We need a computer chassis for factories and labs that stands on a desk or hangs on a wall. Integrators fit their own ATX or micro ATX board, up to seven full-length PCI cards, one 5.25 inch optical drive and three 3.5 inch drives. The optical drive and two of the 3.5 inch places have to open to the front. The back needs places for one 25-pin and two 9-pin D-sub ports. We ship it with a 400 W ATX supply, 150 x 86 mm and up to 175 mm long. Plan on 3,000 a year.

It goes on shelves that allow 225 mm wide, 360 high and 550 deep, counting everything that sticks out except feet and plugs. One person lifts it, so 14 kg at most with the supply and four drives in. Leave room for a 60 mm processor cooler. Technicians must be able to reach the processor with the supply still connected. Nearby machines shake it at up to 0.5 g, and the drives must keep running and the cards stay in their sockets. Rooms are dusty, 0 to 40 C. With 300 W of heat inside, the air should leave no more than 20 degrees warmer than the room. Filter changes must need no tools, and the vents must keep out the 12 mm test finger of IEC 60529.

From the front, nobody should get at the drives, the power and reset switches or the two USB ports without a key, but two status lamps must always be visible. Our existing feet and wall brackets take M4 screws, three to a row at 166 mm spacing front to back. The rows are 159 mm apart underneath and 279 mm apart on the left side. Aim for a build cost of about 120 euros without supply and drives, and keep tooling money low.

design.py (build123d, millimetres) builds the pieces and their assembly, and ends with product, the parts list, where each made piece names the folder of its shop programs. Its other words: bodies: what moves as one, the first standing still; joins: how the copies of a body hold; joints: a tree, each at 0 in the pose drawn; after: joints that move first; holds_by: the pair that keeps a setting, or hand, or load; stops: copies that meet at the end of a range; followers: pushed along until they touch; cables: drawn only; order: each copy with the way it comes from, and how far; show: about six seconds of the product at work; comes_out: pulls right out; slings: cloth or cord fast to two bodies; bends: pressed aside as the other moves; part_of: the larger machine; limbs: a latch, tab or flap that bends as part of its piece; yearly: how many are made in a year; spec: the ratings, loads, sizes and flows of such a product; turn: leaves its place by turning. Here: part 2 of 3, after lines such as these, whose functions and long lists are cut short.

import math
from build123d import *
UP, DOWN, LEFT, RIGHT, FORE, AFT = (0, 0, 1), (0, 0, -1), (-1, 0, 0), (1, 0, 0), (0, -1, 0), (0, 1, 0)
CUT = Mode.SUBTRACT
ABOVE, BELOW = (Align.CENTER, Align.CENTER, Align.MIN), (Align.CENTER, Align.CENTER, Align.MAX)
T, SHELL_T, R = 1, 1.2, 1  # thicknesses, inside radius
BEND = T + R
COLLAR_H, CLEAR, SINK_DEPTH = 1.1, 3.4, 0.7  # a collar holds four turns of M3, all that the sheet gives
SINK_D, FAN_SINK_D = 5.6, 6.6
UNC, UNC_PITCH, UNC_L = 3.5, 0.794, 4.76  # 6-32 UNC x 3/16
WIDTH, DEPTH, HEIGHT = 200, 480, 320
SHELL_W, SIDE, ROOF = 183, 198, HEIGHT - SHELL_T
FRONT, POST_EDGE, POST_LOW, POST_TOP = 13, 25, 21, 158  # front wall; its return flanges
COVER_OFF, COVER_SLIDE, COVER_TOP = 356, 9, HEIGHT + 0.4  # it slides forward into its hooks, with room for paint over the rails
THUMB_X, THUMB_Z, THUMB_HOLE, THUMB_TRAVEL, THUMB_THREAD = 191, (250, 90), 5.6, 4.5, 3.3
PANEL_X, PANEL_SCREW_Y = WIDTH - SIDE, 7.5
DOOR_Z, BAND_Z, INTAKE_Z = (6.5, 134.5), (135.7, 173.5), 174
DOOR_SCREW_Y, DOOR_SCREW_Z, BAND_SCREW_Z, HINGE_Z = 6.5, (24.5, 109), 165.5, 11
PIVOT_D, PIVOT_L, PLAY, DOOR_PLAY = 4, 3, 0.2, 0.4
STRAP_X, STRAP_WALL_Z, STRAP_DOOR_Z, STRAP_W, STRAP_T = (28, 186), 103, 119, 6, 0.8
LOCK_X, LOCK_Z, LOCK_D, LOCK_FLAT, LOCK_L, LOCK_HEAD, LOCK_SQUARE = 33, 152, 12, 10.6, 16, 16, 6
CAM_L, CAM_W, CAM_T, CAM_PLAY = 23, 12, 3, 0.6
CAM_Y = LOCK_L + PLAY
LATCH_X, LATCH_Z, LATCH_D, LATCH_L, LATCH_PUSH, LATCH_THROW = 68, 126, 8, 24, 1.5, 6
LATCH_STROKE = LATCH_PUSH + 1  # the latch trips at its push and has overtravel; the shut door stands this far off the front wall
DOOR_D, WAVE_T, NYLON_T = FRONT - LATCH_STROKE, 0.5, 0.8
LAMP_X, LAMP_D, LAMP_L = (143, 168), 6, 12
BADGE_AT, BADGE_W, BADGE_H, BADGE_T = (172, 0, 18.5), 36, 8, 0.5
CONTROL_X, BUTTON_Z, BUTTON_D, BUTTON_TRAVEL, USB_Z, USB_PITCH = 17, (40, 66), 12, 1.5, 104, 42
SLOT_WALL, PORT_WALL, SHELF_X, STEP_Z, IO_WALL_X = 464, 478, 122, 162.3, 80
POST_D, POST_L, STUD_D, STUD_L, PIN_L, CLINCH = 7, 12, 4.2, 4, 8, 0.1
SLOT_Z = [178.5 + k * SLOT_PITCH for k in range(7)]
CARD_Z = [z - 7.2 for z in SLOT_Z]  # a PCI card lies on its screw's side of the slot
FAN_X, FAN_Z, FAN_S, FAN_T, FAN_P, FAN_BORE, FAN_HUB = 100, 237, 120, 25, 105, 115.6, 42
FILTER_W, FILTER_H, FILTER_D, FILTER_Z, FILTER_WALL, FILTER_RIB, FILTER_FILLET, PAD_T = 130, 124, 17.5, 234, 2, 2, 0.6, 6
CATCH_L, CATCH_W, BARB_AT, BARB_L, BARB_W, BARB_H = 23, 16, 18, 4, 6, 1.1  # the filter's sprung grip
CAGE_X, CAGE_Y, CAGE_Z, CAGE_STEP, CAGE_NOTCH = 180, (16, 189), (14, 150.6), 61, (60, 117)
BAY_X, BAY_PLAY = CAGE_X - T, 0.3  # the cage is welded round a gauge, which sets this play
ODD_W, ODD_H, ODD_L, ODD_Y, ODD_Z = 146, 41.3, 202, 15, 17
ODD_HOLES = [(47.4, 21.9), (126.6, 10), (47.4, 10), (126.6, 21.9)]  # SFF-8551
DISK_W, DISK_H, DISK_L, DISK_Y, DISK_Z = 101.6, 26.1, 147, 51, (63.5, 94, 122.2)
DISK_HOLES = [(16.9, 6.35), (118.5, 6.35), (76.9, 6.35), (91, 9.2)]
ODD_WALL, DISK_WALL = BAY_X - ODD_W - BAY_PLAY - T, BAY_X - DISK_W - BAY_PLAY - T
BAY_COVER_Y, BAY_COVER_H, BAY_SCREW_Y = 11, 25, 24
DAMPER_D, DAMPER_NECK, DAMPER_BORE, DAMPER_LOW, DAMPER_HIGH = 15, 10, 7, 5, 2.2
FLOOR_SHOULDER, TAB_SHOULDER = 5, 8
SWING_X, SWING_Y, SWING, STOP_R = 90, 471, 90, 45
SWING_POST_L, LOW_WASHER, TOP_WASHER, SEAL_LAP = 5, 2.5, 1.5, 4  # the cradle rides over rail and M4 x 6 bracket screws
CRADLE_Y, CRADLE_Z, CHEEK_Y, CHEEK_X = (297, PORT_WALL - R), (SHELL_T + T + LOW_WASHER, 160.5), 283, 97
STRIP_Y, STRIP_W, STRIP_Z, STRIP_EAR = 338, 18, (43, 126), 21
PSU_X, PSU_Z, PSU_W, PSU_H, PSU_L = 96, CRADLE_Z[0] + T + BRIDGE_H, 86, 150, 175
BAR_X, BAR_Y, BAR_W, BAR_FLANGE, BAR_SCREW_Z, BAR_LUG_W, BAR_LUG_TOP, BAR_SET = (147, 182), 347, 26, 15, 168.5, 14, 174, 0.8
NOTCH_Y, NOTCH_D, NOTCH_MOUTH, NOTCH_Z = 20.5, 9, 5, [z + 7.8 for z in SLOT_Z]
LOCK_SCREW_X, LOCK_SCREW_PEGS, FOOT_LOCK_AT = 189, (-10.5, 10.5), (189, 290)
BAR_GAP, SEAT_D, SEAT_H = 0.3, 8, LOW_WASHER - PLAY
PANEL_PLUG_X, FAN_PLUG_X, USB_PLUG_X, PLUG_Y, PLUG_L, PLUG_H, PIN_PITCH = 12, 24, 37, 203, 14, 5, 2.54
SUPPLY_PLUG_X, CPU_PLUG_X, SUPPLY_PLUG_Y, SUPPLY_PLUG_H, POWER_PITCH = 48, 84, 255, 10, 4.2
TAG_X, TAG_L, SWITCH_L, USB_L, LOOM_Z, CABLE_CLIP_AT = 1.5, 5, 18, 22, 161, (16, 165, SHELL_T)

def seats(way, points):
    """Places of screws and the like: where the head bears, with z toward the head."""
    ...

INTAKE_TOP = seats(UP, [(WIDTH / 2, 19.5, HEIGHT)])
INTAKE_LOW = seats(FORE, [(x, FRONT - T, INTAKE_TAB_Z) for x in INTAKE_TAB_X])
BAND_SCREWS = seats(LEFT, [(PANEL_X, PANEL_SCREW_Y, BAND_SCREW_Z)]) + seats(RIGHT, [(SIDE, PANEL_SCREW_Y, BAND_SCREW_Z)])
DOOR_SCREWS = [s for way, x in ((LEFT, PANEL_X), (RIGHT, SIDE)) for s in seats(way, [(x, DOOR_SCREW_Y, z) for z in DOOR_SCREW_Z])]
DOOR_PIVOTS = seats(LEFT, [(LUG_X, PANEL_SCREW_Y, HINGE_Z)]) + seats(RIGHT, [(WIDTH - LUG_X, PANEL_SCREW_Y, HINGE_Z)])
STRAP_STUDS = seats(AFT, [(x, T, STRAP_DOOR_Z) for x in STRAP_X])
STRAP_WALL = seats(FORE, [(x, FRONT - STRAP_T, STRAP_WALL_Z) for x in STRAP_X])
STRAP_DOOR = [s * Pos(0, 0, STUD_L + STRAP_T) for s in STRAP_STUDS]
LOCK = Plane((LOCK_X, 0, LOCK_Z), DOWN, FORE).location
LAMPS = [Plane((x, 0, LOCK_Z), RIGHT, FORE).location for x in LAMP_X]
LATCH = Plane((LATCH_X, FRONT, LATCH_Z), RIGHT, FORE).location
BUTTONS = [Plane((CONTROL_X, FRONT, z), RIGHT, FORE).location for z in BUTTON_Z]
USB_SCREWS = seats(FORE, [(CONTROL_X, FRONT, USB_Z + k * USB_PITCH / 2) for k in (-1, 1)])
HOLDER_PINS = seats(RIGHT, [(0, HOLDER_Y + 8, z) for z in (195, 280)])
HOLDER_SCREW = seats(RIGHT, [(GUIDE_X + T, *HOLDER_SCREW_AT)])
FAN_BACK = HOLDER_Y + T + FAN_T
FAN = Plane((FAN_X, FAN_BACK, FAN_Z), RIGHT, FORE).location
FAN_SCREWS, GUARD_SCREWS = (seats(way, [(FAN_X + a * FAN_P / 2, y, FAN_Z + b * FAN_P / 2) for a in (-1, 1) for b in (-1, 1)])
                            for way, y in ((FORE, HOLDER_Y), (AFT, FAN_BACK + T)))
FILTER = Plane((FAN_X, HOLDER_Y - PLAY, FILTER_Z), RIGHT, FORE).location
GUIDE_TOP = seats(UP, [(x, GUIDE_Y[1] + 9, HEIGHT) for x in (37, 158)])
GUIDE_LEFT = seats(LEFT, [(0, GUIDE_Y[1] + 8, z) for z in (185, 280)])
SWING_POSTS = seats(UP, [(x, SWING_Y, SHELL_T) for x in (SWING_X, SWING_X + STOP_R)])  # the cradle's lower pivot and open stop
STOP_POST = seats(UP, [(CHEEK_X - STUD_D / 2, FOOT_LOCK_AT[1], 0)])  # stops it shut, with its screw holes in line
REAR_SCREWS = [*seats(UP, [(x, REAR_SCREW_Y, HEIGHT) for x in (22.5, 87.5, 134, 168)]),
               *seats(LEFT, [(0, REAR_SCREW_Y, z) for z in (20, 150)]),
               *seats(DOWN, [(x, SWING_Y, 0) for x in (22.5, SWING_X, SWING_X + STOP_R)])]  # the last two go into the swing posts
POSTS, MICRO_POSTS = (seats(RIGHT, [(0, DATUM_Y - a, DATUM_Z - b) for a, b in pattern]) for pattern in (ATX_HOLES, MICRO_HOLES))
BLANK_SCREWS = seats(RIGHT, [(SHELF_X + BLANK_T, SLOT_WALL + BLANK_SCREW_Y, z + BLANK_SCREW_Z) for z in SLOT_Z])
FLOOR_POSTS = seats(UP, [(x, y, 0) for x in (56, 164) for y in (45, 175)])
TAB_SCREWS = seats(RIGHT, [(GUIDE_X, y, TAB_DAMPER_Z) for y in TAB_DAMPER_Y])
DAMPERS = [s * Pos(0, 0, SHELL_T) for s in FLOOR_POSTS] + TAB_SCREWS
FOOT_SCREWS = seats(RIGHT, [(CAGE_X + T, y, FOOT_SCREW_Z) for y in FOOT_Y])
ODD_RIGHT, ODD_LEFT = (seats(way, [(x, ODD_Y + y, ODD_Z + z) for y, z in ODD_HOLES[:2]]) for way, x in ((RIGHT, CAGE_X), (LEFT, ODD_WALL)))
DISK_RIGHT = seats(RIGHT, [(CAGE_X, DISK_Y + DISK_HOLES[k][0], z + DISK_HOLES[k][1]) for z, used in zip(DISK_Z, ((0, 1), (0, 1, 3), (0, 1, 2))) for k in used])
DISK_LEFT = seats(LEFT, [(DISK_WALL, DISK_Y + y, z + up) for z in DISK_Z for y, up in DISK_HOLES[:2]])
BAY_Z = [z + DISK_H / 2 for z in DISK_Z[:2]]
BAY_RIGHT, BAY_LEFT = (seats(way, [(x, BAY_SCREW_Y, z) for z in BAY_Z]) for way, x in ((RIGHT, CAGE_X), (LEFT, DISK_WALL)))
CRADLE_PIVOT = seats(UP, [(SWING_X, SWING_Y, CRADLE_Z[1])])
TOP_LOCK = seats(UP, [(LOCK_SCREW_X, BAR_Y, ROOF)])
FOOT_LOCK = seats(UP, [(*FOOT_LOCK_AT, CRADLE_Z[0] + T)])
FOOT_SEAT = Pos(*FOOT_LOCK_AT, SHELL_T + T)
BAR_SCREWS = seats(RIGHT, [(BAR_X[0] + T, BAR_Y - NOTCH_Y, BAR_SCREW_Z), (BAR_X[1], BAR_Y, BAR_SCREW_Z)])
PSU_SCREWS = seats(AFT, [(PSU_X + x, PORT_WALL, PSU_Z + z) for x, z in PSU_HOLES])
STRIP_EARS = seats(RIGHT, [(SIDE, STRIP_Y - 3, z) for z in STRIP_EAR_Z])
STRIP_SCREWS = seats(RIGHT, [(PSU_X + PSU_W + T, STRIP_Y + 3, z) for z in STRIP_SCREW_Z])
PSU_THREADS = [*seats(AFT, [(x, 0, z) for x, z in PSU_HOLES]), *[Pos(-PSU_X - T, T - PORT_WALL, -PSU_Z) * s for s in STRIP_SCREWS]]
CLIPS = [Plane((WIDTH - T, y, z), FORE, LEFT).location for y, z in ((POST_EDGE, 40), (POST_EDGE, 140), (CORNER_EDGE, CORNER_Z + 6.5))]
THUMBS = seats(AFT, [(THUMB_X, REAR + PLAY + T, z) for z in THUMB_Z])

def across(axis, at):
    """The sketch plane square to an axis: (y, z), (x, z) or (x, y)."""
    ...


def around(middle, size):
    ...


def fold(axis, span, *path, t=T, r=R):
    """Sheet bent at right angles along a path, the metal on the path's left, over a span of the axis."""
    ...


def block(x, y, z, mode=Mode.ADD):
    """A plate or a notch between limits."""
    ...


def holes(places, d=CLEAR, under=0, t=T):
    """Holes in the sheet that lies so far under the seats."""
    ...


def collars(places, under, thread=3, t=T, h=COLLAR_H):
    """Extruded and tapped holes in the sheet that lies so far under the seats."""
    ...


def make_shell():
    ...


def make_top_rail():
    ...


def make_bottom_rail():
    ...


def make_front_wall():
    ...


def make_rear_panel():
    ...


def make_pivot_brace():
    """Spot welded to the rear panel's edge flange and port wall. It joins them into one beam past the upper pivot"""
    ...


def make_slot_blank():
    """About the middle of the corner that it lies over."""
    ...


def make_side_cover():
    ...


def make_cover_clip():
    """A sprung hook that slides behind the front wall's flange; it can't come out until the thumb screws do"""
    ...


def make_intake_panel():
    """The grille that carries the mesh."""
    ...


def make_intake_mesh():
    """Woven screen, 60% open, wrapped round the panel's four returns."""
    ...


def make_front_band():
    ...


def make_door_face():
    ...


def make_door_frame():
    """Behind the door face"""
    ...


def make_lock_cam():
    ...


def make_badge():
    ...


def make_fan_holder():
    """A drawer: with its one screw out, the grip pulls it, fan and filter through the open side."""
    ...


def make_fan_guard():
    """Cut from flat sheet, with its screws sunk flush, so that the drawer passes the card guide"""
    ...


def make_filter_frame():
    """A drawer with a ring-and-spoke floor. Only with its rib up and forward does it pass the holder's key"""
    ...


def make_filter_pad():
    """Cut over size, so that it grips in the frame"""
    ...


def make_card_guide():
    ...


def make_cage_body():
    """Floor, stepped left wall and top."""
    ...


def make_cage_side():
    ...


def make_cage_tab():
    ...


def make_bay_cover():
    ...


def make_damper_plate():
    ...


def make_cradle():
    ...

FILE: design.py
def make_supply_plate():
    """Spot welded between the cradle's cheeks. Its return laps the rear panel from inside and closes the hinge seam"""
    low, top, right = CRADLE_Z[0] + T, CRADLE_Z[1] - T, PSU_X + PSU_W + BEND
    with BuildPart() as plate:
        fold("Z", (low + BEND, top - BEND), (right, PORT_WALL - 9), (right, PORT_WALL), (SWING_X - 5, PORT_WALL),
             (SWING_X - 5, SLOT_WALL - 0.5), (IO_WALL_X - SEAL_LAP, SLOT_WALL - 0.5))
        for span in ((PSU_X - 2, SWING_X + STOP_R - 5), (SWING_X + STOP_R + 5, right - 4)):  # on each side of the stop slot
            fold("X", span, (SLOT_WALL, low), (PORT_WALL, low), (PORT_WALL, top), (SLOT_WALL, top))
        with BuildSketch(Plane((PSU_X, PORT_WALL, PSU_Z), RIGHT, FORE)):
            Polygon((11, 6), (74, 6), (74, 40), (81, 47), (81, 126), (68, 139), (14, 139), (5, 130), (5, 20), (11, 14), align=None)
        extrude(amount=T, mode=CUT)
        holes(PSU_SCREWS, UNC + 0.5)
    return plate.part

def make_supply_strip():
    """Ties the supply's inner end to the cradle"""
    wall, supply, (low, high) = SIDE - T, PSU_X + PSU_W + T, STRIP_Z
    with BuildPart() as strip:
        fold("Y", around(STRIP_Y, STRIP_W), (wall, low - STRIP_EAR), (wall, low), (supply, low), (supply, high), (wall, high), (wall, high + STRIP_EAR))
        holes(STRIP_SCREWS, UNC + 0.5)
        collars(STRIP_EARS, T)
    return strip.part


def make_hold_down_bar():
    (near, far), flange, crown = around(BAR_Y, BAR_W), BAR_X[0] + T, BAR_X[1]
    top = ROOF - T - BAR_GAP
    with BuildPart() as bar:
        fold("Z", (CRADLE_Z[1] + R, NOTCH_Z[-1]), (flange, near - BAR_FLANGE), (flange, near), (crown, near), (crown, far), (flange, far), (flange, far + BAR_FLANGE))
        fold("Y", (near + BEND, far - BEND), (crown, NOTCH_Z[-1]), (crown, top - T), (SIDE - 3, top - T))
        block((crown + 2, SIDE - 3), around(BAR_Y, 29), (top - T, top))
        with BuildSketch(across("X", BAR_X[0])):  # keyholes for the card pads
            for side, heights in ((-1, NOTCH_Z), (1, CARD_Z)):  # the front row suits ISA cards; the rear one lies on the PCI cards' planes
                with Locations(*[(BAR_Y + side * NOTCH_Y, z) for z in heights]):
                    Circle(NOTCH_D / 2)
                    with Locations((side * NOTCH_D / 2, 0)):
                        Rectangle(NOTCH_D, NOTCH_MOUTH)
        extrude(amount=T, mode=CUT)
        with BuildSketch(*[Plane(s.position, UP, RIGHT) for s in BAR_SCREWS]):  # to set its top against the rail
            SlotCenterToCenter(2 * BAR_SET, CLEAR)
        extrude(amount=-T, mode=CUT)
        holes([Pos(0, y) * TOP_LOCK[0] for y in LOCK_SCREW_PEGS], 3, T + BAR_GAP)
        collars(TOP_LOCK, T + BAR_GAP)
    return bar.part


# Bought parts
def cross_recess(top, size, depth):
    with Locations((0, 0, top)), PolarLocations(0, 2, angular_range=180):
        Box(size, size / 4, depth, align=BELOW, mode=CUT)


def make_pan_screw(d, length, head, height):
    with BuildPart() as screw:
        Cylinder(head / 2, height, align=ABOVE)
        fillet(screw.edges().sort_by(Axis.Z)[-1], height / 2)
        Cylinder(d / 2, length, align=BELOW)
        cross_recess(height, d, height / 2)
    return screw.part


def make_flush_screw(d, length, head):
    with BuildPart() as screw:
        Cone(head / 2 - SINK_DEPTH, head / 2, SINK_DEPTH, align=BELOW)
        Cylinder(d / 2, length, align=BELOW)
        cross_recess(0, 0.8 * d, 1)
    return screw.part


def make_shoulder_screw(d, length, head, height, thread_length):
    with BuildPart() as screw:
        Cylinder(1.5, thread_length, align=BELOW)
        Cylinder(d / 2, length, align=ABOVE)
        with Locations((0, 0, length)):
            Cylinder(head / 2, height, align=ABOVE)
        with BuildSketch(Plane.XY.offset(length + height)):
            RegularPolygon(1, 6, major_radius=False)
        extrude(amount=-1.5, mode=CUT)
    return screw.part


def make_standoff(d, length):
    with BuildPart() as standoff:
        Cylinder(d / 2, length, align=ABOVE)
        Hole(1.5)
    return standoff.part

def make_screw_in_post():
    with BuildPart() as post:
        Cylinder(POST_D / 2, POST_L - STUD_L, align=ABOVE)
        with Locations((0, 0, 2)):
            Cylinder(1.5, POST_L, align=ABOVE, mode=CUT)
        Cylinder(1.5, STUD_L - 0.5, align=BELOW)
    return post.part


def make_clinch_nut():
    with BuildPart() as nut:
        Cylinder(3.15, 1.5, align=ABOVE)
        Cylinder(STUD_D / 2, 0.9, align=BELOW)
        Hole(1.5)
    return nut.part


def make_washer(thickness):
    with BuildPart() as washer:
        Cylinder(4.5, thickness, align=ABOVE)
        Hole(2.15)
    return washer.part


def make_nut(d, flats, thickness):
    with BuildPart() as nut:
        with BuildSketch(Plane.XY.offset(-T)):
            RegularPolygon(flats / 2, 6, major_radius=False)
            Circle(d / 2, mode=CUT)
        extrude(amount=-thickness)
    return nut.part


def make_damper():
    with BuildPart() as damper:
        Cylinder(DAMPER_D / 2, DAMPER_LOW + T + DAMPER_HIGH, align=ABOVE)
        fillet(damper.edges().filter_by(GeomType.CIRCLE), 1)
        with BuildSketch(Plane.XY.offset(DAMPER_LOW)):
            Circle(DAMPER_D)
            Circle(DAMPER_NECK / 2, mode=CUT)
        extrude(amount=T, mode=CUT)
        Hole(DAMPER_BORE / 2)
        with Locations((0, 0, DAMPER_LOW + T + DAMPER_HIGH)), PolarLocations(DAMPER_D / 2, 8):
            Box(3.6, 1.2, 1, align=BELOW, mode=CUT)
    return damper.part


def make_door_strap():
    """Hangs in a loop in the shut door, and is taut when it is level"""
    wall, door = FRONT - STRAP_T / 2, T + STUD_L + STRAP_T / 2
    length = math.dist((wall, STRAP_WALL_Z), (PANEL_SCREW_Y - STRAP_DOOR_Z + HINGE_Z, HINGE_Z - PANEL_SCREW_Y + door))
    r = (wall - door) / 2
    turn = (STRAP_WALL_Z + STRAP_DOOR_Z + math.pi * r - length) / 2
    with BuildPart() as strap:
        with BuildSketch(Plane.YZ):
            with BuildLine():
                Line((wall, STRAP_WALL_Z), (wall, turn))
                CenterArc((wall - r, turn), r, 0, -180)
                Line((door, turn), (door, STRAP_DOOR_Z))
            trace(line_width=STRAP_T)
        extrude(amount=STRAP_W / 2, both=True)
        with Locations(*seats(AFT, [(0, wall, STRAP_WALL_Z), (0, door, STRAP_DOOR_Z)])):
            Cylinder(4.5, STRAP_T)
            Cylinder(CLEAR / 2, STRAP_T, mode=CUT)
    return strap.part


def make_cable_clip():
    with BuildPart() as clip:
        Box(26, 14, 5.6, align=ABOVE)
        with Locations((0, 0, 0.6)):
            Box(22, 14, 3.8, align=ABOVE, mode=CUT)
    return clip.part


def make_thumb_ferrule():
    with BuildPart() as ferrule:
        Cylinder(THUMB_HOLE / 2, T, align=BELOW)
        Cylinder(4, 7, align=ABOVE)
        Hole(1.5)
        with Locations((0, 0, -T)):
            Cylinder(1.6, THUMB_THREAD, align=ABOVE, mode=CUT)  # the screw is out of the retaining thread before it meets the case's
        with Locations((0, 0, THUMB_THREAD)):
            Cylinder(2, 7, align=ABOVE, mode=CUT)
    return ferrule.part


def make_thumb_screw():
    with BuildPart() as screw:
        with Locations((0, 0, THUMB_TRAVEL + 1)):
            Cylinder(5.5, 9, align=ABOVE)
            chamfer(screw.edges().sort_by(Axis.Z)[-1], 0.8)
            Cylinder(4.1, 6, align=ABOVE, mode=CUT)
            with PolarLocations(5.5, 20):
                Box(0.6, 0.6, 18, rotation=(0, 0, 45), mode=CUT)
        Cylinder(1.5, THUMB_THREAD, align=ABOVE)
        Cylinder(1.1, THUMB_TRAVEL + 8, align=ABOVE)  # the neck turns free in the ferrule
    return screw.part


def make_lock_barrel():
    with BuildPart() as barrel:
        Cylinder(LOCK_D / 2, LOCK_L, align=BELOW)
        Box(LOCK_D, LOCK_FLAT, 2 * LOCK_L, mode=Mode.INTERSECT)
        Cylinder(LOCK_HEAD / 2, 2, align=ABOVE)
        chamfer(barrel.edges().sort_by(Axis.Z)[-1], 0.8)
        Hole(4.55)
    return barrel.part


def make_lock_plug():
    with BuildPart() as plug:
        with Locations((0, 0, 2)):
            Cylinder(4.5, CAM_Y + 2, align=BELOW)
            Box(7.5, 2, 10, align=BELOW, mode=CUT)
        with Locations((0, 0, -CAM_Y)):
            Box(LOCK_SQUARE, LOCK_SQUARE, CAM_T - PLAY, align=BELOW)
            Cylinder(2, 12, mode=CUT)
    return plug.part


def make_latch_body():
    with BuildPart() as body:
        Cylinder(5.5, 1.5, align=ABOVE)
        Cylinder(LATCH_D / 2, LATCH_L, align=BELOW)
        Cylinder(2.6, LATCH_L + 4, mode=CUT)
    return body.part


def make_latch_plunger():
    with BuildPart() as plunger:
        with Locations((0, 0, FRONT - 2 * T)):
            Cylinder(2.5, LATCH_L - 2, align=BELOW)
    return plunger.part


def solder_tags(depth):
    with Locations((-TAG_X, 0, -depth), (TAG_X, 0, -depth)):
        Box(0.5, 2, TAG_L, align=BELOW)


def make_lamp():
    with BuildPart() as lamp:
        Cylinder(4, 0.8, align=ABOVE)
        fillet(lamp.edges().sort_by(Axis.Z)[-1], 0.5)
        Cylinder(LAMP_D / 2, LAMP_L, align=BELOW)
        solder_tags(LAMP_L)
    return lamp.part


def make_switch_body():
    with BuildPart() as body:
        Cylinder(7, 1.5, align=ABOVE)
        chamfer(body.edges().sort_by(Axis.Z)[-1], 0.8)
        Cylinder(BUTTON_D / 2, 12, align=BELOW)
        Cylinder(5, SWITCH_L, align=BELOW)
        Cylinder(4.6, 2 * (BUTTON_TRAVEL + 1), mode=CUT)
        solder_tags(SWITCH_L)
    return body.part


def make_switch_button():
    with BuildPart() as button:
        with Locations((0, 0, -1)):
            Cylinder(4.5, 2.8, align=ABOVE)
    return button.part


def make_usb_socket():
    with BuildPart() as socket:
        Box(12, 34, USB_L, align=BELOW)
        with BuildSketch():
            SlotCenterToCenter(USB_PITCH, 9, rotation=90)
            with GridLocations(0, USB_PITCH, 1, 2):
                Circle(1.5, mode=CUT)
        extrude(amount=-6)
        with GridLocations(0, 16, 1, 2):
            Box(5.1, 12.5, 9, align=BELOW, mode=CUT)  # USB A
    return socket.part


def make_header_plug(pins, pitch=PIN_PITCH, height=PLUG_H):
    with BuildPart() as plug:
        Box(pins * pitch, PLUG_L, height, align=(Align.CENTER, Align.MIN, Align.MIN))
    return plug.part


def make_fan_frame():
    with BuildPart() as frame:
        with BuildSketch(Plane.XY, Plane.XY.offset(FAN_T - 4)):
            RectangleRounded(FAN_S, FAN_S, 6)
            with GridLocations(FAN_P, FAN_P, 2, 2):
                Circle(2.15, mode=CUT)
        extrude(amount=4)
        Cylinder(FAN_S / 2 - 0.2, FAN_T, align=ABOVE)
        Hole(FAN_BORE / 2)
        Cylinder(FAN_HUB / 2, 3.4, align=ABOVE)
        with PolarLocations(0, 2, angular_range=180):
            Box(FAN_BORE + 1, 4.4, 3.4, align=ABOVE)
    return frame.part


def make_fan_rotor():
    low, high = 3.8, FAN_T - 0.5
    with BuildPart() as blade:
        for r, lean, chord in ((FAN_HUB / 2 - 4, 48, 24), (FAN_BORE / 2 - 5, 28, 38)):
            with BuildSketch(Plane.YZ.offset(r)), Locations((0, (low + high) / 2)):
                Rectangle(chord, 1.4, rotation=lean)
        loft()
    with BuildPart() as rotor:
        with Locations((0, 0, low)):
            Cylinder(FAN_HUB / 2, high - low, align=ABOVE)
        with PolarLocations(0, 7):
            add(blade.part)
    return rotor.part


def make_power_supply():
    """About the lower left corner of its rear face."""
    with BuildPart() as supply:
        block((0, PSU_W), (-PSU_L, 0), (0, PSU_H))
        block((PSU_W - 22, PSU_W), (-PSU_L - 2, -PSU_L), (48.5, 98.5))
        with BuildSketch(across("Y", -PSU_L)), Locations((PSU_W - 13, 78.5)):
            SlotOverall(36, 16, rotation=90)  # the loom's outlet
        extrude(amount=35)
        with BuildSketch(across("Y", 0)):  # fan grille and IEC C14 inlet
            with Locations((PSU_W / 2, 100)):
                for r in (36, 28, 20):
                    Circle(r)
                    Circle(r - 4.5, mode=CUT)
                with PolarLocations(0, 2, angular_range=180):
                    Rectangle(PSU_W, 4, mode=CUT)
            with Locations((55, 30)):
                RectangleRounded(16.5, 24.5, 3)
            with Locations((57, 23), (57, 37), (53, 30)):
                Rectangle(4, 2, mode=CUT)
        extrude(amount=14, mode=CUT)
        holes(PSU_THREADS, UNC, t=8)
    return supply.part


def side_holes(width, places):
    return [s for way, x in ((RIGHT, 0), (LEFT, -width)) for s in seats(way, [(x, y, z) for y, z in places])]


def make_optical_drive():
    with BuildPart() as drive:
        block((-ODD_W, 0), (0, ODD_L), (0, ODD_H))
        block((-ODD_W - 1, 1), (-5, 0), (-0.5, ODD_H + 0.5))
        block((-ODD_W + 8, -8), (-5, -4.5), (18, 36), CUT)
        block((-ODD_W, 0), (ODD_L, ODD_L + 21), (3, 18.5))
        holes(side_holes(ODD_W, ODD_HOLES), 3, t=7)
    return drive.part


def make_hard_disk():
    with BuildPart() as disk:
        block((-DISK_W, 0), (0, DISK_L), (0, DISK_H))
        holes(side_holes(DISK_W, DISK_HOLES), UNC, t=7)
    return disk.part


if __name__ == "__main__":
    flush, unc = make_flush_screw(3, 5, SINK_D), make_pan_screw(UNC, UNC_L, 6.8, 2.4)
    short_screw, slot_screw, pan = (make_pan_screw(3, length, 5.6, 2.4) for length in (4, 5, 6))
    fan_screw, pivot = make_flush_screw(5, 10, FAN_SINK_D), make_shoulder_screw(PIVOT_D, PIVOT_L, 7, 1.5, 3)
    damper = make_damper()
    damper_screw, tab_screw = (make_shoulder_screw(DAMPER_BORE, length, 11, 2, 3.5) for length in (FLOOR_SHOULDER, TAB_SHOULDER))
    post, (stud, swing_post, pin) = make_standoff(POST_D, POST_L), (make_standoff(STUD_D, length) for length in (STUD_L, SWING_POST_L, PIN_L))
    wave, nylon, low_washer = (make_washer(t) for t in (WAVE_T, NYLON_T, LOW_WASHER))
    blank, bay_cover, disk = make_slot_blank(), make_bay_cover(), make_hard_disk()
    clip, strap = make_cover_clip(), make_door_strap()
    lamp, lamp_nut = make_lamp(), make_nut(LAMP_D, 8, 2)
    switch, button, switch_nut = make_switch_body(), make_switch_button(), make_nut(BUTTON_D, 14, 3)
    ferrule, thumb_screw, off = make_thumb_ferrule(), make_thumb_screw(), Pos(COVER_OFF, 0, 0)
    assembly = Compound(children=[
        Location() * make_shell(),  # Shell-1
        Location() * make_top_rail(),  # Top rail-1
        Location() * make_bottom_rail(),  # Bottom rail-1
        Location() * make_front_wall(),  # Front wall-1
        *[s * post for s in POSTS],  # Board post
        *[s * stud for s in MICRO_POSTS],  # Micro ATX socket
        MICRO_POSTS[0] * Pos(0, 0, STUD_L) * make_screw_in_post(),  # Screw-in post-1
        *[s * stud for s in FLOOR_POSTS],  # Damper post
        *[s * pin for s in HOLDER_PINS],  # Holder post
        STOP_POST[0] * pin,  # Stop post-1
        FOOT_SEAT * Pos(0, 0, SEAT_H - T) * Rot(180, 0, 0) * make_clinch_nut(),  # Foot nut-1
        Location() * make_rear_panel(),  # Rear panel-1
        Location() * make_pivot_brace(),  # Pivot brace-1
        *[s * flush for s in REAR_SCREWS],  # Rear screw
        *[s * swing_post for s in SWING_POSTS],  # Swing post
        *[s * Pos(0, 0, T) * low_washer for s in SWING_POSTS],  # Thrust washer
        CRADLE_PIVOT[0] * make_washer(TOP_WASHER),  # Top washer-1
        *[Pos(SHELF_X, SLOT_WALL, z) * blank for z in SLOT_Z],  # Slot blank
        *[s * slot_screw for s in BLANK_SCREWS],  # Slot screw
        off * make_side_cover(),  # Side cover-1
        *[off * s * clip for s in CLIPS],  # Cover clip
        *[off * s * ferrule for s in THUMBS],  # Thumb screw ferrule
        *[off * s * thumb_screw for s in THUMBS],  # Thumb screw
        Location() * make_intake_panel(),  # Intake panel-1
        Location() * make_intake_mesh(),  # Intake mesh-1
        INTAKE_TOP[0] * flush,  # Intake top screw-1
        *[s * pan for s in INTAKE_LOW],  # Intake screw
        Location() * make_front_band(),  # Front band-1
        *[s * flush for s in BAND_SCREWS],  # Band screw
        LOCK * make_lock_barrel(),  # Lock barrel-1
        LOCK * make_lock_plug(),  # Lock plug-1
        LOCK * make_nut(LOCK_D, 15, 2.5),  # Lock nut-1
        LOCK * Pos(0, 0, -CAM_Y) * make_lock_cam(),  # Lock cam-1
        LOCK * Pos(0, 0, -CAM_Y - CAM_T) * Rot(180, 0, 0) * make_pan_screw(4, 6, 10, 2.6),  # Cam screw-1
        *[s * lamp for s in LAMPS],  # LED lamp
        *[s * lamp_nut for s in LAMPS],  # Lamp nut
        Location() * make_door_face(),  # Door face-1
        Location() * make_door_frame(),  # Door frame-1
        *[s * flush for s in DOOR_SCREWS],  # Door screw
        *[s * stud for s in STRAP_STUDS],  # Strap post
        *[Pos(x, 0, 0) * strap for x in STRAP_X],  # Door strap
        *[s * short_screw for s in STRAP_WALL + STRAP_DOOR],  # Strap screw
        *[s * pivot for s in DOOR_PIVOTS + CRADLE_PIVOT],  # Pivot screw
        *[s * wave for s in DOOR_PIVOTS],  # Wave washer
        *[s * Pos(0, 0, PIVOT_L - DOOR_PLAY - T - NYLON_T) * nylon for s in DOOR_PIVOTS],  # Friction washer
        LATCH * make_latch_body(),  # Latch body-1
        LATCH * make_latch_plunger(),  # Latch plunger-1
        LATCH * make_nut(LATCH_D, 10, 2.5),  # Latch nut-1
        Pos(BADGE_AT) * make_badge(),  # Badge-1
        *[s * switch for s in BUTTONS],  # Switch body
        *[s * button for s in BUTTONS],  # Switch button
        *[s * switch_nut for s in BUTTONS],  # Switch nut
        Plane((CONTROL_X, FRONT + T, USB_Z), RIGHT, FORE).location * make_usb_socket(),  # USB socket-1
        *[s * pan for s in USB_SCREWS],  # USB screw
        Pos(PANEL_PLUG_X, PLUG_Y, SHELL_T) * make_header_plug(5),  # Panel plug-1
        Pos(USB_PLUG_X, PLUG_Y, SHELL_T) * make_header_plug(5),  # USB plug-1
        Pos(FAN_PLUG_X, PLUG_Y, SHELL_T) * make_header_plug(3),  # Fan plug-1
        Pos(SUPPLY_PLUG_X, SUPPLY_PLUG_Y, SHELL_T) * make_header_plug(12, POWER_PITCH, SUPPLY_PLUG_H),  # Supply plug-1
        Pos(CPU_PLUG_X, SUPPLY_PLUG_Y, SHELL_T) * make_header_plug(4, POWER_PITCH, SUPPLY_PLUG_H),  # Processor plug-1
        Pos(CABLE_CLIP_AT) * make_cable_clip(),  # Cable clip-1
        Location() * make_fan_holder(),  # Fan holder-1
        HOLDER_SCREW[0] * flush,  # Holder screw-1
        FAN * make_fan_frame(),  # Fan frame-1
        FAN * make_fan_rotor(),  # Fan rotor-1
        FAN * make_fan_guard(),  # Fan guard-1
        *[s * fan_screw for s in FAN_SCREWS + GUARD_SCREWS],  # Fan screw
        FILTER * make_filter_frame(),  # Filter frame-1
        FILTER * Pos(0, 0, FILTER_WALL) * make_filter_pad(),  # Filter pad-1
        Location() * make_card_guide(),  # Card guide-1
        *[s * flush for s in GUIDE_TOP + GUIDE_LEFT],  # Guide screw
        Location() * make_damper_plate(),  # Damper plate-1
        *[s * damper for s in DAMPERS],  # Damper
        *[s * Pos(0, 0, STUD_L) * damper_screw for s in FLOOR_POSTS],  # Damper screw
        *[s * tab_screw for s in TAB_SCREWS],  # Tab screw
        Location() * make_cage_body(),  # Cage body-1
        Location() * make_cage_side(),  # Cage side-1
        Location() * make_cage_tab(),  # Cage tab-1
        *[s * pan for s in FOOT_SCREWS],  # Cage screw
        *[Pos(BAY_X, BAY_COVER_Y, z) * bay_cover for z in BAY_Z],  # Bay cover
        Pos(BAY_X, ODD_Y, ODD_Z) * make_optical_drive(),  # Optical drive-1
        *[Pos(BAY_X, DISK_Y, z) * disk for z in DISK_Z],  # Hard disk

        *[s * pan for s in ODD_RIGHT + ODD_LEFT + BAY_RIGHT + BAY_LEFT],  # Bay screw
        *[s * unc for s in DISK_RIGHT + DISK_LEFT],  # Disk screw
        Location() * make_cradle(),  # Cradle-1
        Location() * make_supply_plate(),  # Supply plate-1
        Pos(PSU_X, PORT_WALL - T, PSU_Z) * make_power_supply(),  # Power supply-1
        Location() * make_supply_strip(),  # Supply strip-1
        *[s * unc for s in PSU_SCREWS + STRIP_SCREWS],  # Supply screw
        *[s * flush for s in STRIP_EARS],  # Strip screw
        Location() * make_hold_down_bar(),  # Hold-down bar-1
        *[s * pan for s in BAR_SCREWS],  # Bar screw
        TOP_LOCK[0] * flush,  # Cradle screw-1
        FOOT_LOCK[0] * short_screw,  # Foot screw-1
    ])


def copies(name, first, last=None):
    """Name-1 to Name-first, or Name-first to Name-last."""
    return [f"{name}-{k}" for k in (range(first, last + 1) if last else range(1, first + 1))]


def made(name, finish="zinc steel", material="galvanised steel DX51D", **more):
    return {name: {"folder": name.lower().replace(" ", "_").replace("-", "_"), "material": material, "finish": finish, **more}}


def bought(what, finish, grams, threads=(), material="steel", **more):
    return {"bought": what, "material": material, "finish": finish, "grams": grams, "threads": list(threads), **more}


def thread(male, d, pitch, start, end, seat=Location()):
    return {"male": male, "d": d, "pitch": pitch, "from": (seat * Pos(0, 0, start)).position, "to": (seat * Pos(0, 0, end)).position}


def put(names, way, travel=20):
    return {"put": names if isinstance(names, list) else [names], "from": way, "travel": travel}


def driven(name, places, first=1):
    """Steps that put in a row of screws, each from its own side."""
    rows = {}
    for k, seat in enumerate(places, first):
        rows.setdefault(tuple(round(v) for v in Plane(seat).z_dir), []).append(f"{name}-{k}")
    return [put(names, way, 12) for way, names in rows.items()]


def lead(colour, d, x, row, *points):
    """A lead from its terminal, down the left wall and along the floor to its pin in a header plug."""
    z = SHELL_T + PLUG_H / 2 + row * PIN_PITCH / 2
    route = [*points, ((x, PLUG_Y - 50, z), AFT), ((x, PLUG_Y, z), AFT)]
    return {"d": d, "finish": colour + " plastic", "through": [["frame", p, way] for p, way in route]}


def leads():
    """The board closes their circuits, and switches supply and fan."""
    pins = [PANEL_PLUG_X + k * PIN_PITCH for k in range(-2, 2)]
    fan_x, fan_y, fan_z, step = FAN_X - FAN_S / 2, FAN_BACK - 2, FAN_Z + 45, CAGE_STEP + 1
    yield lead("black", 4, USB_PLUG_X, 0, ((CONTROL_X, FRONT + T + USB_L, USB_Z), AFT), ((FAN_PLUG_X, 52, 80), DOWN), ((FAN_PLUG_X, 52, 24), DOWN), ((USB_PLUG_X, 80, 4), AFT))
    for side, colour in ((1, "red"), (-1, "black")):
        for x, lamp_x, y in zip(pins[:2], LAMP_X, (30, 34)):
            z = LOOM_Z + side
            yield lead(colour, 1.2, x, side, ((lamp_x + side * TAG_X, LAMP_L + TAG_L, LOCK_Z), AFT), ((lamp_x - 15, y, z), LEFT), ((LOCK_X, y, z), LEFT), ((x, 60, z), AFT), ((x, 125 + side, 90), DOWN))
        for x, z in zip(pins[2:], BUTTON_Z):
            yield lead(colour, 1.2, x, side, ((CONTROL_X + side * TAG_X, FRONT + SWITCH_L + TAG_L, z), AFT), ((x, 80, z + side), AFT))
    # The fan's leads leave its left side and trail the drawer, far above the card guide's arm; the slack on the cage's step pays out for the pull
    for side, colour in ((-1, "black"), (0, "red"), (1, "yellow")):  # the third gives its speed
        x, gap = FAN_PLUG_X + side * PIN_PITCH, 1.5 * side
        yield lead(colour, 1.2, x, 0, ((fan_x, fan_y, fan_z + gap), LEFT), ((fan_x - 12 - gap, fan_y, fan_z - 15), DOWN),
                   ((DISK_WALL - 16 - gap, 130, step), FORE), ((ODD_WALL, 75 + gap, step), LEFT), ((x, 75 + gap, 40), DOWN))


def supply_leads():
    """Sleeved looms to the board's two plugs and the drives, led round the cradle's pivot so that it can swing"""
    board = [((x, SUPPLY_PLUG_Y + PLUG_L, SHELL_T + SUPPLY_PLUG_H / 2), FORE) for x in (SUPPLY_PLUG_X, CPU_PLUG_X)]
    drives = [((BAY_X - ODD_W + 20, ODD_Y + ODD_L + 21, ODD_Z + 11), FORE), *[((BAY_X - DISK_W + 12, DISK_Y + DISK_L, z + 5), FORE) for z in DISK_Z]]
    for d, z, end in zip((9, 5, 4, 4, 4, 4), range(15, 70, 10), board + drives):
        near = [((PSU_X, PORT_WALL - PSU_L + 20, z), LEFT), ((PSU_X - 12, 400, z), AFT)]
        far = [((SWING_X - 25, 440, z), LEFT), ((SUPPLY_PLUG_X, 380, z), FORE), ((SUPPLY_PLUG_X, 300, z), FORE), end]
        yield {"d": d, "finish": "black plastic", "through": [["cradle", *p] for p in near] + [["frame", *p] for p in far]}


PAINT = "light grey paint"
FLUSH = bought("countersunk screw M3 x 5, undercut head, cross recess", "zinc steel", 0.3, [thread(True, 3, 0.5, -SINK_DEPTH, -5)])
UNC_SCREW = bought("pan head screw 6-32 UNC x 3/16, cross recess", "zinc steel", 0.7, [thread(True, UNC, UNC_PITCH, 0, -UNC_L)])
LOCK_UNIT, FAN_UNIT = "cam lock 12 x 16, quarter turn, 2 keys, without cam", "axial fan 120 x 120 x 25, 12 V 3.6 W, 135 m3/h"
SWITCH_UNIT, LAMP_UNIT = "panel push button 12 mm, momentary, flush, 2 A", "panel indicator lamp 6 mm, LED, 5 V 0.1 W, blue"
THUMB_UNIT = "captive panel screw M3, knurled, in a self-clinching ferrule"
LATCH_UNIT = "magnetic push latch M8, panel mount, holds 10 N, trips at 1.5 of 2.5 mm push, 6 mm throw"
SHORT_SCREW = bought("pan head screw M3 x 4, cross recess, with locking patch", "zinc steel", 0.6, [thread(True, 3, 0.5, 0, -4)])
DOOR_PUSH = -math.degrees(LATCH_STROKE / (DOOR_Z[1] - HINGE_Z))
COVER_TURN = -0.5
COVER_AT = (WIDTH + COVER_OFF + COVER_SLIDE / math.radians(-COVER_TURN), 0, HEIGHT / 2)
SWING_AT = (SWING_X, SWING_Y, CRADLE_Z[0])
UNSCREWED, THUMB_TURN = 14 * 360, THUMB_TRAVEL / 0.5 * 360
PLUGS = ["Panel plug-1", "USB plug-1", "Fan plug-1", "Supply plug-1", "Processor plug-1"]
LEFT_POSTS, BASE_POSTS = copies("Micro ATX socket", 3) + copies("Holder post", 2), [*copies("Damper post", 4), "Stop post-1"]

product = {
    "name": "Industrial ATX chassis",
    "yearly": 3000,
    "part_of": "industrial computer",
    "pieces": {
        **made("Shell", PAINT), **made("Top rail", PAINT), **made("Bottom rail", PAINT), **made("Front wall", PAINT),
        **made("Side cover", PAINT), **made("Intake panel", PAINT), **made("Rear panel"), **made("Pivot brace"), **made("Slot blank", "nickel", "steel DC01"),
        **made("Front band", "aluminium", "aluminium 5052-H32"), **made("Door face", "aluminium", "aluminium 5052-H32"),
        **made("Badge", "dark grey paint", "aluminium 5052-H32"), **made("Door frame"), **made("Lock cam", material="mild steel S235"),
        **made("Intake mesh", "light grey fabric", "fabric"), **made("Cover clip", "stainless steel", "stainless spring steel 301", flexible=True),
        **made("Fan holder"), **made("Fan guard"), **made("Card guide"), **made("Filter frame", "black plastic", "ABS"), **made("Filter pad", "black foam", "foam"),
        **made("Damper plate"), **made("Cage body"), **made("Cage side"), **made("Cage tab"), **made("Bay cover"),
        **made("Cradle"), **made("Supply plate"), **made("Supply strip"), **made("Hold-down bar"),
        **{name + " screw": FLUSH for name in ("Door", "Band", "Intake top", "Holder", "Guide", "Rear", "Strip", "Cradle")},
        **{name + " screw": {"bought": "ISO7045 M3x6"} for name in ("Intake", "USB", "Cage", "Bay", "Bar")},
        "Slot screw": {"bought": "ISO7045 M3x5"},
        "Disk screw": UNC_SCREW, "Supply screw": UNC_SCREW,
        "Foot screw": SHORT_SCREW, "Strap screw": SHORT_SCREW,
        "Cam screw": bought("flange head screw M4 x 6, with locking patch", "zinc steel", 1.8, [thread(True, 4, 0.7, 0, -6)]),
        "Fan screw": bought("self-tapping fan screw 5 x 10, countersunk, cross recess", "zinc steel", 1.3, [thread(True, 5, -1.6, -SINK_DEPTH, -10)]),
        "Pivot screw": bought("low-head socket shoulder screw 4 x 3, M3, with locking patch", "zinc steel", 0.8, [thread(True, 3, 0.5, 0, -3)]),
        "Damper screw": bought("socket shoulder screw for grommets 7 x 5, M3, with locking patch", "zinc steel", 3, [thread(True, 3, 0.5, 0, -3.5)]),
        "Tab screw": bought("socket shoulder screw for grommets 7 x 8, M3, with locking patch", "zinc steel", 4, [thread(True, 3, 0.5, 0, -3.5)]),
        "Board post": bought("self-clinching standoff M3 x 12, 7 mm barrel", "zinc steel", 3, [thread(False, 3, 0.5, POST_L, 0)]),
        **{name: {"bought": "STANDOFF M3x4"} for name in ("Damper post", "Strap post", "Micro ATX socket")},
        "Swing post": {"bought": "STANDOFF M3x5"}, "Holder post": {"bought": "STANDOFF M3x8"}, "Stop post": {"bought": "STANDOFF M3x8"},
        "Screw-in post": bought("round male-female standoff M3 x 8, 7 mm barrel", "nickel", 2.4,
                                [thread(True, 3, 0.5, 0, 0.5 - STUD_L), thread(False, 3, 0.5, POST_L - STUD_L, 2)], "brass"),
        "Foot nut": {"bought": "CLINCH M3"}, "Wave washer": {"bought": "DIN137 M4"}, "Friction washer": {"bought": "NYLON M4"},
        "Thrust washer": bought("nylon washer 4.3 x 9 x 2.5", "white plastic", 0.15, material="PA6"),
        "Top washer": bought("nylon washer 4.3 x 9 x 1.5", "white plastic", 0.1, material="PA6"),
        "Latch body": bought(LATCH_UNIT, "black plastic", 2, [thread(True, LATCH_D, 0.75, 0, -10)], "acetal (POM)"),
        "Latch plunger": bought(LATCH_UNIT, "black plastic", 1.5, material="acetal (POM)"),
        "Latch nut": bought("panel nut M8 x 0.75", "nickel", 0.7, [thread(False, LATCH_D, 0.75, -T, -T - 2.5)]),
        "Door strap": bought("check strap, polyester webbing 6 x 0.8, 147 between its eyelets", "black fabric", 1.5, material="fabric"),
        "Cable clip": bought("self-adhesive flat cable clamp 26 x 14", "white plastic", 1, material="PA6"),
        "Damper": bought("anti-vibration grommet 15 x 7, for a 10 mm hole in 1 mm sheet", "black rubber", 1.2, material="rubber"),
        "Thumb screw ferrule": bought(THUMB_UNIT, "nickel", 2, [thread(False, 3, 0.5, THUMB_THREAD, THUMB_THREAD - T)]),
        "Thumb screw": bought(THUMB_UNIT, "nickel", 4, [thread(True, 3, 0.5, THUMB_THREAD, 0)]),
        "Lock barrel": bought(LOCK_UNIT, "chrome", 7, [thread(True, LOCK_D, 1, 0, -LOCK_L)], "zinc"),
        "Lock plug": bought(LOCK_UNIT, "chrome", 7, [thread(False, 4, 0.7, -CAM_Y - CAM_T + PLAY, 6 - CAM_Y)], "zinc"),
        "Lock nut": bought("panel nut M12 x 1", "zinc steel", 1.6, [thread(False, LOCK_D, 1, -T, -T - 2.5)]),
        "LED lamp": bought(LAMP_UNIT, "blue plastic", 1, [thread(True, LAMP_D, 0.5, 0, -LAMP_L)], "PC"),
        "Lamp nut": bought("panel nut M6 x 0.5", "nickel", 0.4, [thread(False, LAMP_D, 0.5, -T, -T - 2)]),
        "Switch body": bought(SWITCH_UNIT, "stainless steel", 5, [thread(True, BUTTON_D, 0.75, 0, -12)]),
        "Switch button": bought(SWITCH_UNIT, "stainless steel", 0.8),
        "Switch nut": bought("panel nut M12 x 0.75", "nickel", 1.1, [thread(False, BUTTON_D, 0.75, -T, -T - 3)]),
        "USB socket": bought("panel-mount double USB A socket on its lead", "black plastic", 15,
                             [thread(False, 3, 0.5, 0, -6, Pos(0, k * USB_PITCH / 2)) for k in (-1, 1)], "PVC"),
        "Panel plug": bought("header plug 2 x 5, 2.54 mm", "black plastic", 1, material="PA6"),
        "USB plug": bought("USB header plug 2 x 5, 2.54 mm", "black plastic", 1, material="PA6"),
        "Fan plug": bought("fan header plug, 3 pins, 2.54 mm", "white plastic", 0.5, material="PA6"),
        "Supply plug": bought("ATX main plug 2 x 12, 4.2 mm", "white plastic", 8, material="PA6"),
        "Processor plug": bought("ATX12V processor plug 2 x 4, 4.2 mm", "white plastic", 3, material="PA6"),
        "Fan frame": bought(FAN_UNIT, "black plastic", 100, material="PBT-GF30"),
        "Fan rotor": bought(FAN_UNIT, "dark grey plastic", 70, material="PBT-GF30"),
        "Power supply": bought("ATX power supply 100-240 V 400 W, enclosed, with fan, fuse, earthed IEC C14 inlet and two side holes", "zinc steel", 1800,
                               [thread(False, UNC, UNC_PITCH, 0, -8, s) for s in PSU_THREADS]),
        "Optical drive": bought("5.25 inch optical drive", "light grey plastic", 750, [thread(False, 3, 0.5, 0, -7, s) for s in side_holes(ODD_W, ODD_HOLES)]),
        "Hard disk": bought("3.5 inch hard disk", "aluminium", 500, [thread(False, UNC, UNC_PITCH, 0, -7, s) for s in side_holes(DISK_W, DISK_HOLES)]),
    },
    "bodies": {
        "frame": ["Shell-1"],
        "door": ["Door face-1", "Door frame-1", "Badge-1", *copies("Door screw", 4), *copies("Strap post", 2), *copies("Strap screw", 3, 4)],
        "lock": ["Lock plug-1", "Lock cam-1", "Cam screw-1"],
        "cradle": ["Cradle-1", "Supply plate-1", "Supply strip-1", "Power supply-1", "Hold-down bar-1", "Pivot screw-3",
                   *copies("Supply screw", 6), *copies("Strip screw", 2), *copies("Bar screw", 2)],
        "cover": ["Side cover-1", *copies("Thumb screw ferrule", 2), *copies("Cover clip", len(CLIPS))],
        "filter": ["Filter frame-1", "Filter pad-1"],
        "rotor": ["Fan rotor-1"], "plunger": ["Latch plunger-1"],
        "power button": ["Switch button-1"], "reset button": ["Switch button-2"],
        "top screw": ["Cradle screw-1"], "foot screw": ["Foot screw-1"],
        "upper thumb screw": ["Thumb screw-1"], "lower thumb screw": ["Thumb screw-2"],
    },
    "joins": [
        *[[name, "Shell-1", "weld"] for name in ("Top rail-1", "Bottom rail-1", "Front wall-1")],  # all welds are spot welds
        ["Cage side-1", "Cage body-1", "weld"], ["Cage tab-1", "Cage side-1", "weld"], ["Supply plate-1", "Cradle-1", "weld"], ["Pivot brace-1", "Rear panel-1", "weld"],
        *[[name, "Side cover-1", "weld"] for name in copies("Cover clip", len(CLIPS))],
        *[[name, "Door frame-1", "press"] for name in copies("Strap post", 2)],
        *[[name, "Shell-1", "press"] for name in copies("Board post", len(POSTS)) + LEFT_POSTS + BASE_POSTS],
        *[[name, "Rear panel-1", "press"] for name in copies("Swing post", 2)], ["Foot nut-1", "Bottom rail-1", "press"],
        *[[name, "Side cover-1", "press"] for name in copies("Thumb screw ferrule", 2)],
        ["Badge-1", "Door face-1", "glue"], ["Cable clip-1", "Shell-1", "glue"],  # by their own adhesive film
        ["Filter pad-1", "Filter frame-1", "press"], ["Intake mesh-1", "Intake panel-1", "glue"],
        *[[name, "Shell-1", "rests"] for name in PLUGS],
    ],
    "joints": [
        {"name": "key", "type": "hinge", "on": "frame", "moves": "lock", "at": LOCK.position, "axis": FORE, "range": [0, 90], "holds_by": ["Lock plug-1", "Lock barrel-1"]},
        {"name": "door", "type": "hinge", "on": "frame", "moves": "door", "at": DOOR_PIVOTS[0].position, "axis": RIGHT, "range": [DOOR_PUSH, 90],
         "after": {"key": 90}, "holds_by": ["Lock cam-1", "Door frame-1"]},  # unlocked, the latch's magnet keeps it shut until it is pushed
        {"name": "latch", "type": "slide", "on": "frame", "moves": "plunger", "at": LATCH.position, "axis": FORE, "range": [-LATCH_STROKE, LATCH_THROW]},
        *[{"name": name, "type": "slide", "on": "frame", "moves": name + " button", "at": s.position, "axis": AFT, "range": [0, BUTTON_TRAVEL]}
          for name, s in zip(("power", "reset"), BUTTONS)],
        {"name": "fan", "type": "hinge", "on": "frame", "moves": "rotor", "at": FAN.position, "axis": FORE},
        {"name": "filter", "type": "slide", "on": "frame", "moves": "filter", "at": FILTER.position, "axis": RIGHT, "range": [0, 170], "after": {"catch": 4}, "comes_out": True},
        {"name": "top screw", "type": "screw", "on": "cradle", "moves": "top screw", "at": TOP_LOCK[0].position, "axis": UP, "pitch": 0.5, "range": [0, UNSCREWED], "comes_out": True},
        {"name": "foot screw", "type": "screw", "on": "frame", "moves": "foot screw", "at": FOOT_LOCK[0].position, "axis": UP, "pitch": 0.5, "range": [0, UNSCREWED], "comes_out": True},
        {"name": "swing", "type": "hinge", "on": "frame", "moves": "cradle", "at": SWING_AT, "axis": UP, "range": [0, SWING], "after": {"top screw": UNSCREWED, "foot screw": UNSCREWED}},
        {"name": "cover", "type": "turn-slide", "on": "frame", "moves": "cover", "at": COVER_AT, "axis": RIGHT, "about": UP,
         "range": {"slide": [-COVER_OFF, 0], "turn": [COVER_TURN, 0]}, "after": {"cover.turn": COVER_TURN}, "comes_out": True},
        *[{"name": name, "type": "screw", "on": "cover", "moves": name, "at": (Pos(COVER_OFF, 0, 0) * s).position, "axis": FORE, "pitch": 0.5,
           "range": [0, THUMB_TURN], "after": {"cover.slide": -COVER_OFF}} for name, s in zip(("upper thumb screw", "lower thumb screw"), THUMBS)],
    ],
    "stops": [
        {"joint": "door", "at": DOOR_PUSH, "between": ["Door face-1", "Front wall-1"]},
        {"joint": "swing", "at": 0, "between": ["Cradle-1", "Stop post-1"]}, {"joint": "swing", "at": SWING, "between": ["Cradle-1", "Swing post-2"]},
        {"joint": "filter", "at": 0, "between": ["Filter frame-1", "Fan holder-1"]}, {"joint": "cover.slide", "at": -COVER_OFF, "between": ["Side cover-1", "Shell-1"]},
    ],
    "followers": [{"joint": "latch", "between": ["Latch plunger-1", "Door frame-1"], "toward": 1}],
    "limbs": [{"name": "catch", "of": "Filter frame-1", "box": [(FILTER_W / 2 + FILTER_FILLET, -CATCH_W, 0), (FILTER_W / 2 + CATCH_L + 1, CATCH_W, FILTER_D + 2)],
               "at": (FILTER * Pos(FILTER_W / 2 + FILTER_FILLET, 0, FILTER_D - FILTER_WALL / 2)).position, "axis": UP, "range": [0, 4]}],
    "slings": [[name, "frame", "door"] for name in copies("Door strap", 2)],  # they stop the door at 90
    "bends": [[name, "Front wall-1"] for name in copies("Cover clip", len(CLIPS))],
    "order": [
        {"put": ["Shell-1"]}, put(copies("Board post", len(POSTS)) + LEFT_POSTS, LEFT), put(BASE_POSTS, DOWN),
        {"group": "rail", "steps": [{"put": ["Bottom rail-1"]}, put("Foot nut-1", DOWN)]},
        put("Top rail-1", RIGHT, 40), put("@rail", RIGHT, 40), put("Front wall-1", FORE, 40), put("Screw-in post-1", RIGHT),
        put(["Latch body-1", "Latch plunger-1"], FORE, 40), put("Latch nut-1", AFT, 30),
        put(["Switch body-1", "Switch button-1"], FORE, 40), put(["Switch body-2", "Switch button-2"], FORE, 40), put(copies("Switch nut", 2), AFT, 30),
        put("USB socket-1", AFT), *driven("USB screw", USB_SCREWS),
